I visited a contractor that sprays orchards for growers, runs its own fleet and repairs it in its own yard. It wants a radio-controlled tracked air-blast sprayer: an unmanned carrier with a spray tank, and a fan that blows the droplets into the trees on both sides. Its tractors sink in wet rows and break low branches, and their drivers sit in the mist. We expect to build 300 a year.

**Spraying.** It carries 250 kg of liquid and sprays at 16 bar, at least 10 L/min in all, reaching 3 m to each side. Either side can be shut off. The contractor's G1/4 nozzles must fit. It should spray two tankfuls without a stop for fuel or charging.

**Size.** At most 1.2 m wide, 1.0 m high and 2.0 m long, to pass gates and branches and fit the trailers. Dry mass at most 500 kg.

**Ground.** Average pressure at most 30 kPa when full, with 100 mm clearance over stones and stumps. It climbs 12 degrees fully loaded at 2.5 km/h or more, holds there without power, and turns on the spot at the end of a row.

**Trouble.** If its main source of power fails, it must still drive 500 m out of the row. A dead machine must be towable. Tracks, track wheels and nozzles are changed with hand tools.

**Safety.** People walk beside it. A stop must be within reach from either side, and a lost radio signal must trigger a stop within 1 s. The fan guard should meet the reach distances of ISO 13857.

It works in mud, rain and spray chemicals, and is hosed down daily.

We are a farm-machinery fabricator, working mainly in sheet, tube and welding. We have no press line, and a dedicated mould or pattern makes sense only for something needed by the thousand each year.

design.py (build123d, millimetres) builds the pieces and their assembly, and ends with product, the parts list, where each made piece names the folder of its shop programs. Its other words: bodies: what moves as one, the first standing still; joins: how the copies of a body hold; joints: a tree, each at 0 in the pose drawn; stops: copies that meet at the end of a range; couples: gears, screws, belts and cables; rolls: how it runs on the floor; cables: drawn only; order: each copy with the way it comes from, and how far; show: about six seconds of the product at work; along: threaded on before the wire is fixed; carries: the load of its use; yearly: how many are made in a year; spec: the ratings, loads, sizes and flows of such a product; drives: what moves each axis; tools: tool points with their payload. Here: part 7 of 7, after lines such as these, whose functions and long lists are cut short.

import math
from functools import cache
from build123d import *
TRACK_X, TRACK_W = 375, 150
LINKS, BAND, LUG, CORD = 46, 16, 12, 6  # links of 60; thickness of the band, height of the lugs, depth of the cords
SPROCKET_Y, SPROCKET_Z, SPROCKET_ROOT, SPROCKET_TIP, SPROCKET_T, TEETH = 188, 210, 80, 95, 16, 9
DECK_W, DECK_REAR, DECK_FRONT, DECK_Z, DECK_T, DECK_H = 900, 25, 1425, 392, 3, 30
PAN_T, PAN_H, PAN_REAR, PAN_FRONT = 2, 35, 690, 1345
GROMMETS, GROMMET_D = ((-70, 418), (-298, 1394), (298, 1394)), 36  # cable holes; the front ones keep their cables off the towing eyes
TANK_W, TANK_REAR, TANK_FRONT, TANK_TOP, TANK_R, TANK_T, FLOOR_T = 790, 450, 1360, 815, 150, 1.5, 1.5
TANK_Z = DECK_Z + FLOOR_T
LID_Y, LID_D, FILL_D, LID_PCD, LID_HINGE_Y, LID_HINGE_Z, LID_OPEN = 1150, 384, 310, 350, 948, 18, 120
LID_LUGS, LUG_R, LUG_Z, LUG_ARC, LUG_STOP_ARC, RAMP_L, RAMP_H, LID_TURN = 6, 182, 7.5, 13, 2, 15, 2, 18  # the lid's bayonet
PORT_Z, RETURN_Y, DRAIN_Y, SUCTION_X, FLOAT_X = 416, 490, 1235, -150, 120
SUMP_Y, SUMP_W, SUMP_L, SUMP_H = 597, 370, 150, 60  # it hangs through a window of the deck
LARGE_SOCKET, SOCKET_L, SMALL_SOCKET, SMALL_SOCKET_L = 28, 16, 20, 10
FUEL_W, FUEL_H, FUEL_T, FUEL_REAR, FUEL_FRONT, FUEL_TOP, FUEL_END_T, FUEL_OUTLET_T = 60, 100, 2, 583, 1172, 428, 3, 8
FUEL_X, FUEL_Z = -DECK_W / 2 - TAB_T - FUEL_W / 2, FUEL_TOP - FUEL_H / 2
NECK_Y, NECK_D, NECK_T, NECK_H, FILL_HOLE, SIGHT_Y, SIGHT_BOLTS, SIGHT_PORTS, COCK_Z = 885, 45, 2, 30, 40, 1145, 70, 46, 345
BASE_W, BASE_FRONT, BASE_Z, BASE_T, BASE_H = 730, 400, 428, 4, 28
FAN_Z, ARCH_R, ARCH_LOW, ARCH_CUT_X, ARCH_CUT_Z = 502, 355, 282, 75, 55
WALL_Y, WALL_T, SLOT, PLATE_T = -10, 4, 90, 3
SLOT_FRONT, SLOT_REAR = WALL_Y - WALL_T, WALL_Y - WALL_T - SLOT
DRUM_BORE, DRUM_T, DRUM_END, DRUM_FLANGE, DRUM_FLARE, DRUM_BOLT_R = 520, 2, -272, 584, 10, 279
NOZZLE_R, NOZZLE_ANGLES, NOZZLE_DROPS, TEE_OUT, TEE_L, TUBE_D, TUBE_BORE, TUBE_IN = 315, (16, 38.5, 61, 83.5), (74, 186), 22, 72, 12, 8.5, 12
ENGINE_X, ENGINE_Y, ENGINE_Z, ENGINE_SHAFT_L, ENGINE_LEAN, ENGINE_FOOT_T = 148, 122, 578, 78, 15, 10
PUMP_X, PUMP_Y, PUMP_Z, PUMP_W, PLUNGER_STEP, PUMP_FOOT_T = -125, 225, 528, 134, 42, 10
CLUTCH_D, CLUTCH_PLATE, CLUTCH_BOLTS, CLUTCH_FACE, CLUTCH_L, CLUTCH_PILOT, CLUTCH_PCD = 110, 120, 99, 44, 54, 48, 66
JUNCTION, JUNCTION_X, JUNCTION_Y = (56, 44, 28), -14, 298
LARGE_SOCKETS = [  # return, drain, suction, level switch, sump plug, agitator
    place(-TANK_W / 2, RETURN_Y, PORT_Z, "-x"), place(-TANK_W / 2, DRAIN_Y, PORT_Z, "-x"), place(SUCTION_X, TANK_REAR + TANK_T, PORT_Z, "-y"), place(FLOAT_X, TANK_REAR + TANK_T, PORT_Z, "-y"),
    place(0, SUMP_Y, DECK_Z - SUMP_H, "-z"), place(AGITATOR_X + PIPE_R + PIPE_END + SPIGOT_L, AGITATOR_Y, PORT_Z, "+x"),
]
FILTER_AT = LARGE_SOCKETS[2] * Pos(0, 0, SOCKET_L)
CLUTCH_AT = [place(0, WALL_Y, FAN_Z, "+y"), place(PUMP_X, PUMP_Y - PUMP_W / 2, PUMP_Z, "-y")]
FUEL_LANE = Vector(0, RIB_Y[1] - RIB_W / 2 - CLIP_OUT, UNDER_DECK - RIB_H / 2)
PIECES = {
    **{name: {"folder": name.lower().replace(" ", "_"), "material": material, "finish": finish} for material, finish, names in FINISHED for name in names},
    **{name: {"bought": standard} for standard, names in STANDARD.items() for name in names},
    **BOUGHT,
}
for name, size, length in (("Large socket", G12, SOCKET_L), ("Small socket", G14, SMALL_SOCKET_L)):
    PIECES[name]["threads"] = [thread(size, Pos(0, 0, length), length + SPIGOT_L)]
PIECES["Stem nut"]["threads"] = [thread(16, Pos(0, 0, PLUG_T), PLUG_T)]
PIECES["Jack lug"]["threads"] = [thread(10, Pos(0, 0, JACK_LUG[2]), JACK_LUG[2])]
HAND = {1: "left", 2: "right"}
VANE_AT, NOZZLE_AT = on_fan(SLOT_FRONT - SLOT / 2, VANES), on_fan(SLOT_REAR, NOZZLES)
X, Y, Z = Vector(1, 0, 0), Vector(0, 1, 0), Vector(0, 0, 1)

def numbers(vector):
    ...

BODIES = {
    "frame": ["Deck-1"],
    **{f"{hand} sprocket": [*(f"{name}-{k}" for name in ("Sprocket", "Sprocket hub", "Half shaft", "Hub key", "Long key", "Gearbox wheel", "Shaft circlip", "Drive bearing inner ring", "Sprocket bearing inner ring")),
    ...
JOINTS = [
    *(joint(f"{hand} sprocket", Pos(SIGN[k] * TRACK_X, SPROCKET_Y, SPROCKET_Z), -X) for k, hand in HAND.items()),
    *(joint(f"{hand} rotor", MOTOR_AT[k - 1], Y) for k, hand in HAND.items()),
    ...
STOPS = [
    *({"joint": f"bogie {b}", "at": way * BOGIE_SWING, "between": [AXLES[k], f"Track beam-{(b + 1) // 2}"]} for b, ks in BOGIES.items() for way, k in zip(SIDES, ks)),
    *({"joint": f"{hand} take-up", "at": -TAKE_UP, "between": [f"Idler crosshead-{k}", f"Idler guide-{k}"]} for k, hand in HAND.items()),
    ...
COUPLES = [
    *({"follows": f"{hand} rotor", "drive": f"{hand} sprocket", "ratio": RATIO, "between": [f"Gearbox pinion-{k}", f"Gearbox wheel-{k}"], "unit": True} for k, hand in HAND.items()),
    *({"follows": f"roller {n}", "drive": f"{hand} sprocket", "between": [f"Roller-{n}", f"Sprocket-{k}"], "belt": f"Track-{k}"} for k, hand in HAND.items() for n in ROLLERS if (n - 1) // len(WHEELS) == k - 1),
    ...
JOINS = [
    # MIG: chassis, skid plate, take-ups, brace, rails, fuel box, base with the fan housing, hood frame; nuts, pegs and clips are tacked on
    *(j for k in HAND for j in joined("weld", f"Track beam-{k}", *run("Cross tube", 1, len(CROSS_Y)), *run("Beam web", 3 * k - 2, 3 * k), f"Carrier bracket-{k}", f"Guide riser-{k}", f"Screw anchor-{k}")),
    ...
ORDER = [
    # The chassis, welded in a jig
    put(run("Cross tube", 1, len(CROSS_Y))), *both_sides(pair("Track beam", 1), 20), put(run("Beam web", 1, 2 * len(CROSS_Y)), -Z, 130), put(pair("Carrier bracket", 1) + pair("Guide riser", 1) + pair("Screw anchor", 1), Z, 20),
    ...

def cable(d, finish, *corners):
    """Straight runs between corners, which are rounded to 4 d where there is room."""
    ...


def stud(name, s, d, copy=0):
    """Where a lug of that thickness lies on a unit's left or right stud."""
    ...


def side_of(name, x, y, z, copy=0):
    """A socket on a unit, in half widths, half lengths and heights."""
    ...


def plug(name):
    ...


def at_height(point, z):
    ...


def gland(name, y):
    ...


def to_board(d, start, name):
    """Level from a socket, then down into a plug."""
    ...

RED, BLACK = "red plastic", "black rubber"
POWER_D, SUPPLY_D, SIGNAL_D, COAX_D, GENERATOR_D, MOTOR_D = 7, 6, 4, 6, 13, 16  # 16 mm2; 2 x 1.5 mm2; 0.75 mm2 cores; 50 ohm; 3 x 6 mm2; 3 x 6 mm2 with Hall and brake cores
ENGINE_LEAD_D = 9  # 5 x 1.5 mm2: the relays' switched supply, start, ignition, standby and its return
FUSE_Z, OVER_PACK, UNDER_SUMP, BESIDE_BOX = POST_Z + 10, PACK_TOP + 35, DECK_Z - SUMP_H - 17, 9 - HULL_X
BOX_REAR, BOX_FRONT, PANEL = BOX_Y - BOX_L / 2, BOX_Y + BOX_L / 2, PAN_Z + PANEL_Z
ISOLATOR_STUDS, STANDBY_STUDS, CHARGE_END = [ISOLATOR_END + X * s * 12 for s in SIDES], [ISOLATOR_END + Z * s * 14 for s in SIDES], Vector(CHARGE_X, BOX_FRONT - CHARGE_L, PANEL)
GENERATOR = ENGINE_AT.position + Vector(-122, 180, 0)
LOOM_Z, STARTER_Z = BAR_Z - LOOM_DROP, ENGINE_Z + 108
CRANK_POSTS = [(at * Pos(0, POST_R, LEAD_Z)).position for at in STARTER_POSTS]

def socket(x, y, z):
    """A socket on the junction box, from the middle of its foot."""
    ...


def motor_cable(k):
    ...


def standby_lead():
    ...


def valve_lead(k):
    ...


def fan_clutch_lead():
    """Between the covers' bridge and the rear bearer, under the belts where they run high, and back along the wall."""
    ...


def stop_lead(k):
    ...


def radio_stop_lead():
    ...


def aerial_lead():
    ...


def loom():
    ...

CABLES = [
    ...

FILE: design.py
    cable(POWER_D, RED, ISOLATOR_STUDS[1], ISOLATOR_STUDS[1] - Y * 95, stud("Contactor", 1, POWER_D) + Y * 42, stud("Contactor", 1, POWER_D)),
    cable(POWER_D, RED, stud("Contactor", -1, POWER_D), stud("Contactor", -1, POWER_D) - X * 65, stud("Motor driver", -1, POWER_D)),
    cable(POWER_D, RED, stud("Contactor", -1, POWER_D), stud("Contactor", -1, POWER_D) + Vector(0, -36, 10), stud("Motor driver", 1, POWER_D, 1) + Vector(0, -66, 20), stud("Motor driver", 1, POWER_D, 1)),
    cable(POWER_D, BLACK, stud("Motor driver", 1, POWER_D), stud("Motor driver", 1, POWER_D) + Vector(20, 32, 24), stud("Motor driver", -1, POWER_D, 1) + Vector(-20, 32, 24), stud("Motor driver", -1, POWER_D, 1)),
    cable(POWER_D, RED, stud("Rectifier", -1, POWER_D), stud("Rectifier", -1, POWER_D) + Y * 45, ISOLATOR_STUDS[0] + Vector(-2, -45, -20), ISOLATOR_STUDS[0] + Vector(0, 3, -7)),
    cable(POWER_D, BLACK, stud("Rectifier", 1, POWER_D), stud("Motor driver", -1, POWER_D, 1) + Vector(-40, -15, 0), stud("Motor driver", -1, POWER_D, 1)),
    cable(3, RED, CHARGE_END - X * 4, CHARGE_END + Vector(-4, -30, 0), ISOLATOR_STUDS[0] + Vector(30, -14, 28), ISOLATOR_STUDS[0] + Vector(0, 3, 28), ISOLATOR_STUDS[0] + Vector(0, 3, 4)),
    cable(3, BLACK, CHARGE_END + X * 4, CHARGE_END + Vector(4, -70, 0), stud("Rectifier", 1, 3) + Vector(14, 40, 0), stud("Rectifier", 1, 3)),
    cable(3, RED, ISOLATOR_STUDS[1] + Vector(0, 4, -4), ISOLATOR_STUDS[1] + Vector(0, 4, -30), stud("Converter", -1, 3)),
    cable(3, BLACK, stud("Converter", 1, 3), stud("Rectifier", 1, 3) + Y * 45, stud("Rectifier", 1, 3)),
    standby_lead(), cable(SIGNAL_D, BLACK, STANDBY_STUDS[0], STANDBY_STUDS[0] - Y * 16, at_height(STANDBY_STUDS[0] - Y * 16, side_of("Converter", 0, 0, 1).Z)),
    *motor_cable(1), *motor_cable(2),
    cable(GENERATOR_D, BLACK, gland("generator", side_of("Rectifier", 0, -1, 0).Y), gland("generator", BOX_REAR - 68), at_height(gland("generator", BOX_REAR - 68), OVER_PACK), at_height(gland("generator", PAN_REAR + 110), OVER_PACK),
          at_height(gland("generator", PAN_REAR), UNDER_SUMP), (GROMMETS[0][0] + 6, SUMP_Y + 25, UNDER_SUMP),
          (GROMMETS[0][0] + 6, GROMMETS[0][1] + 6, UNDER_SUMP), (GROMMETS[0][0] + 6, GROMMETS[0][1] + 6, GENERATOR.Z), (GROMMETS[0][0] + 6, GENERATOR.Y, GENERATOR.Z), GENERATOR),
    to_board(SUPPLY_D, side_of("Converter", -1, 0.5, 0.9), "supply"),
    cable(3, BLACK, side_of("Receiver", 0, -0.1, 1), at_height(side_of("Receiver", 0, -0.1, 1), PANEL - 22), at_height(plug("receiver"), PANEL - 22), plug("receiver")),
    aerial_lead(), radio_stop_lead(), stop_lead(1), stop_lead(2),
    to_board(3, side_of("Contactor", -0.4, 1, 0.6), "contactor"),
    to_board(SIGNAL_D, side_of("Motor driver", 1, 0.37, 0.7), "left driver"),
    cable(SIGNAL_D, BLACK, side_of("Motor driver", -1, -0.2, 0.55, 1), plug("right driver") + Vector(25, -24, 19), plug("right driver") + Z * 19, plug("right driver")),
    loom(), valve_lead(1), valve_lead(2),
    fan_clutch_lead(),
    cable(SIGNAL_D, BLACK, socket(2, -14, JUNCTION[2]), at_height(socket(2, -14, 0), PUMP_Z + 92), CLUTCH_AT[1].position + Vector(0, -14, 92), CLUTCH_AT[1].position + Vector(0, -14, CLUTCH_D / 2)),
    cable(SIGNAL_D, BLACK, socket(18, JUNCTION[1] / 2, 14), socket(18, 36, 14), socket(34, 58, 14), (JUNCTION_X + 34, BASE_FRONT + 4, BASE_Z + 14), (FLOAT_X, BASE_FRONT + 4, BASE_Z + 14), (FLOAT_X, BASE_FRONT + 4, PORT_Z),
          (LARGE_SOCKETS[3] * Pos(0, 0, SOCKET_L + 8)).position),
    cable(ENGINE_LEAD_D, BLACK, socket(16, 4, JUNCTION[2]), socket(16, 4, 58), GENERATOR + Vector(8, 0, -56), GENERATOR + Vector(8, 0, -22)),
    cable(POWER_D, RED, CRANK_POSTS[0], CRANK_POSTS[0] + X * 38, at_height(CRANK_POSTS[0] + X * 38, STARTER_Z), (0, CRANK_POSTS[0].Y, STARTER_Z), (0, ENGINE_Y + 83, STARTER_Z), (ENGINE_X - 70, ENGINE_Y + 83, STARTER_Z)),
    cable(POWER_D, BLACK, CRANK_POSTS[1], CRANK_POSTS[1] + X * 38, (-25, ENGINE_Y + 138, CRANK_POSTS[1].Z), (ENGINE_X - 88, ENGINE_Y + 138, CRANK_POSTS[1].Z)),
    cable(8, "clear", (FUEL_X, FUEL_REAR - FUEL_OUTLET_T - 48, COCK_Z), (FUEL_X, FUEL_REAR - 100, COCK_Z), (-TRACK_X - 60, FUEL_LANE.Y, COCK_Z), FUEL_LANE - X * (TRACK_X + 15), FUEL_LANE + X * 120, (160, BASE_FRONT - 35, FUEL_LANE.Z),
          (220, BASE_FRONT - 35, DECK_Z + 16), (300, BASE_FRONT - 35, DECK_Z + 16), (300, BASE_FRONT + 25, DECK_Z + 16), (300, BASE_FRONT + 25, ENGINE_Z + 140), (300, ENGINE_Y + 243.6, ENGINE_Z + 140)),  # fuel hose
]

TANK_KG, DRY_KG, SPRAY_BAR, DRIVEN = 250, 380, 16, 500
product = {
    "name": "Tracked orchard air-blast sprayer",
    "yearly": 300,
    "pieces": PIECES,
    "bodies": BODIES,
    "joins": JOINS,
    "joints": JOINTS,
    "stops": STOPS,
    "couples": COUPLES,
    "drives": [
        *({"joint": f"{hand} sprocket", "by": [f"Motor stator-{k}", f"Motor rotor-{k}"], "rated": 100, "peak": 225, "speed": 600, "brake": True} for k, hand in HAND.items()),
        {"joint": "engine", "by": ["Engine block-1", "Engine shaft-1"], "rated": 21, "peak": 25, "speed": 21600},
    ],
    "tools": [{"on": "Tank floor-1", "at": [0, (TANK_REAR + TANK_FRONT) / 2, TANK_Z], "payload_kg": TANK_KG}],
    "rolls": {"along": [0, 1, 0], "wheels": []},
    "cables": CABLES,
    "order": ORDER,
    "show": [
        {"move": {"lid lock": LID_TURN}, "seconds": 0.4},
        {"move": {"tank lid": LID_OPEN, "left hood": 80}, "seconds": 1.2},
        {"move": {"tank lid": 0, "left hood": 0}, "seconds": 1.2},
        {"move": {"lid lock": 0, "engine": 180}, "seconds": 0.5},
        {"move": {"roll": DRIVEN, "engine": 1440, **{f"{hand} sprocket": round(math.degrees(DRIVEN / (SPROCKET_ROOT + CORD))) for hand in HAND.values()}}, "seconds": 3, "steady": True},
    ],
    "carries": [{"on": ["Tank floor-1"], "newtons": 9.81 * TANK_KG}],
    "spec": {
        "grams": 1000 * DRY_KG,
        "volts": 48,
        "loads": [{"joint": f"{hand} sprocket", "newton_metres": 225} for hand in HAND.values()] + [{"in": name, "bar": 0.01} for name in ("Control box-1", "Box lid-1")],  # the box is only rainproof
        "flows": [
            *({"of": "water", "bar": SPRAY_BAR, "in": numbers((FILTER_AT * Pos(0, 0, -9)).position), "out": numbers((NOZZLE_AT[6 * k - 6] * Pos(58, 0, -48)).position), "open": {f"{hand} cock": 0}, "shut": {f"{hand} cock": 90}, "bore": 4} for k, hand in HAND.items()),
            {"of": "air", "in": [DRUM_BORE / 4, DRUM_END + 10, FAN_Z], "out": [0, SLOT_FRONT - SLOT / 2, FAN_Z + NOZZLE_R - 40], "bore": 40},
        ],
    },
}
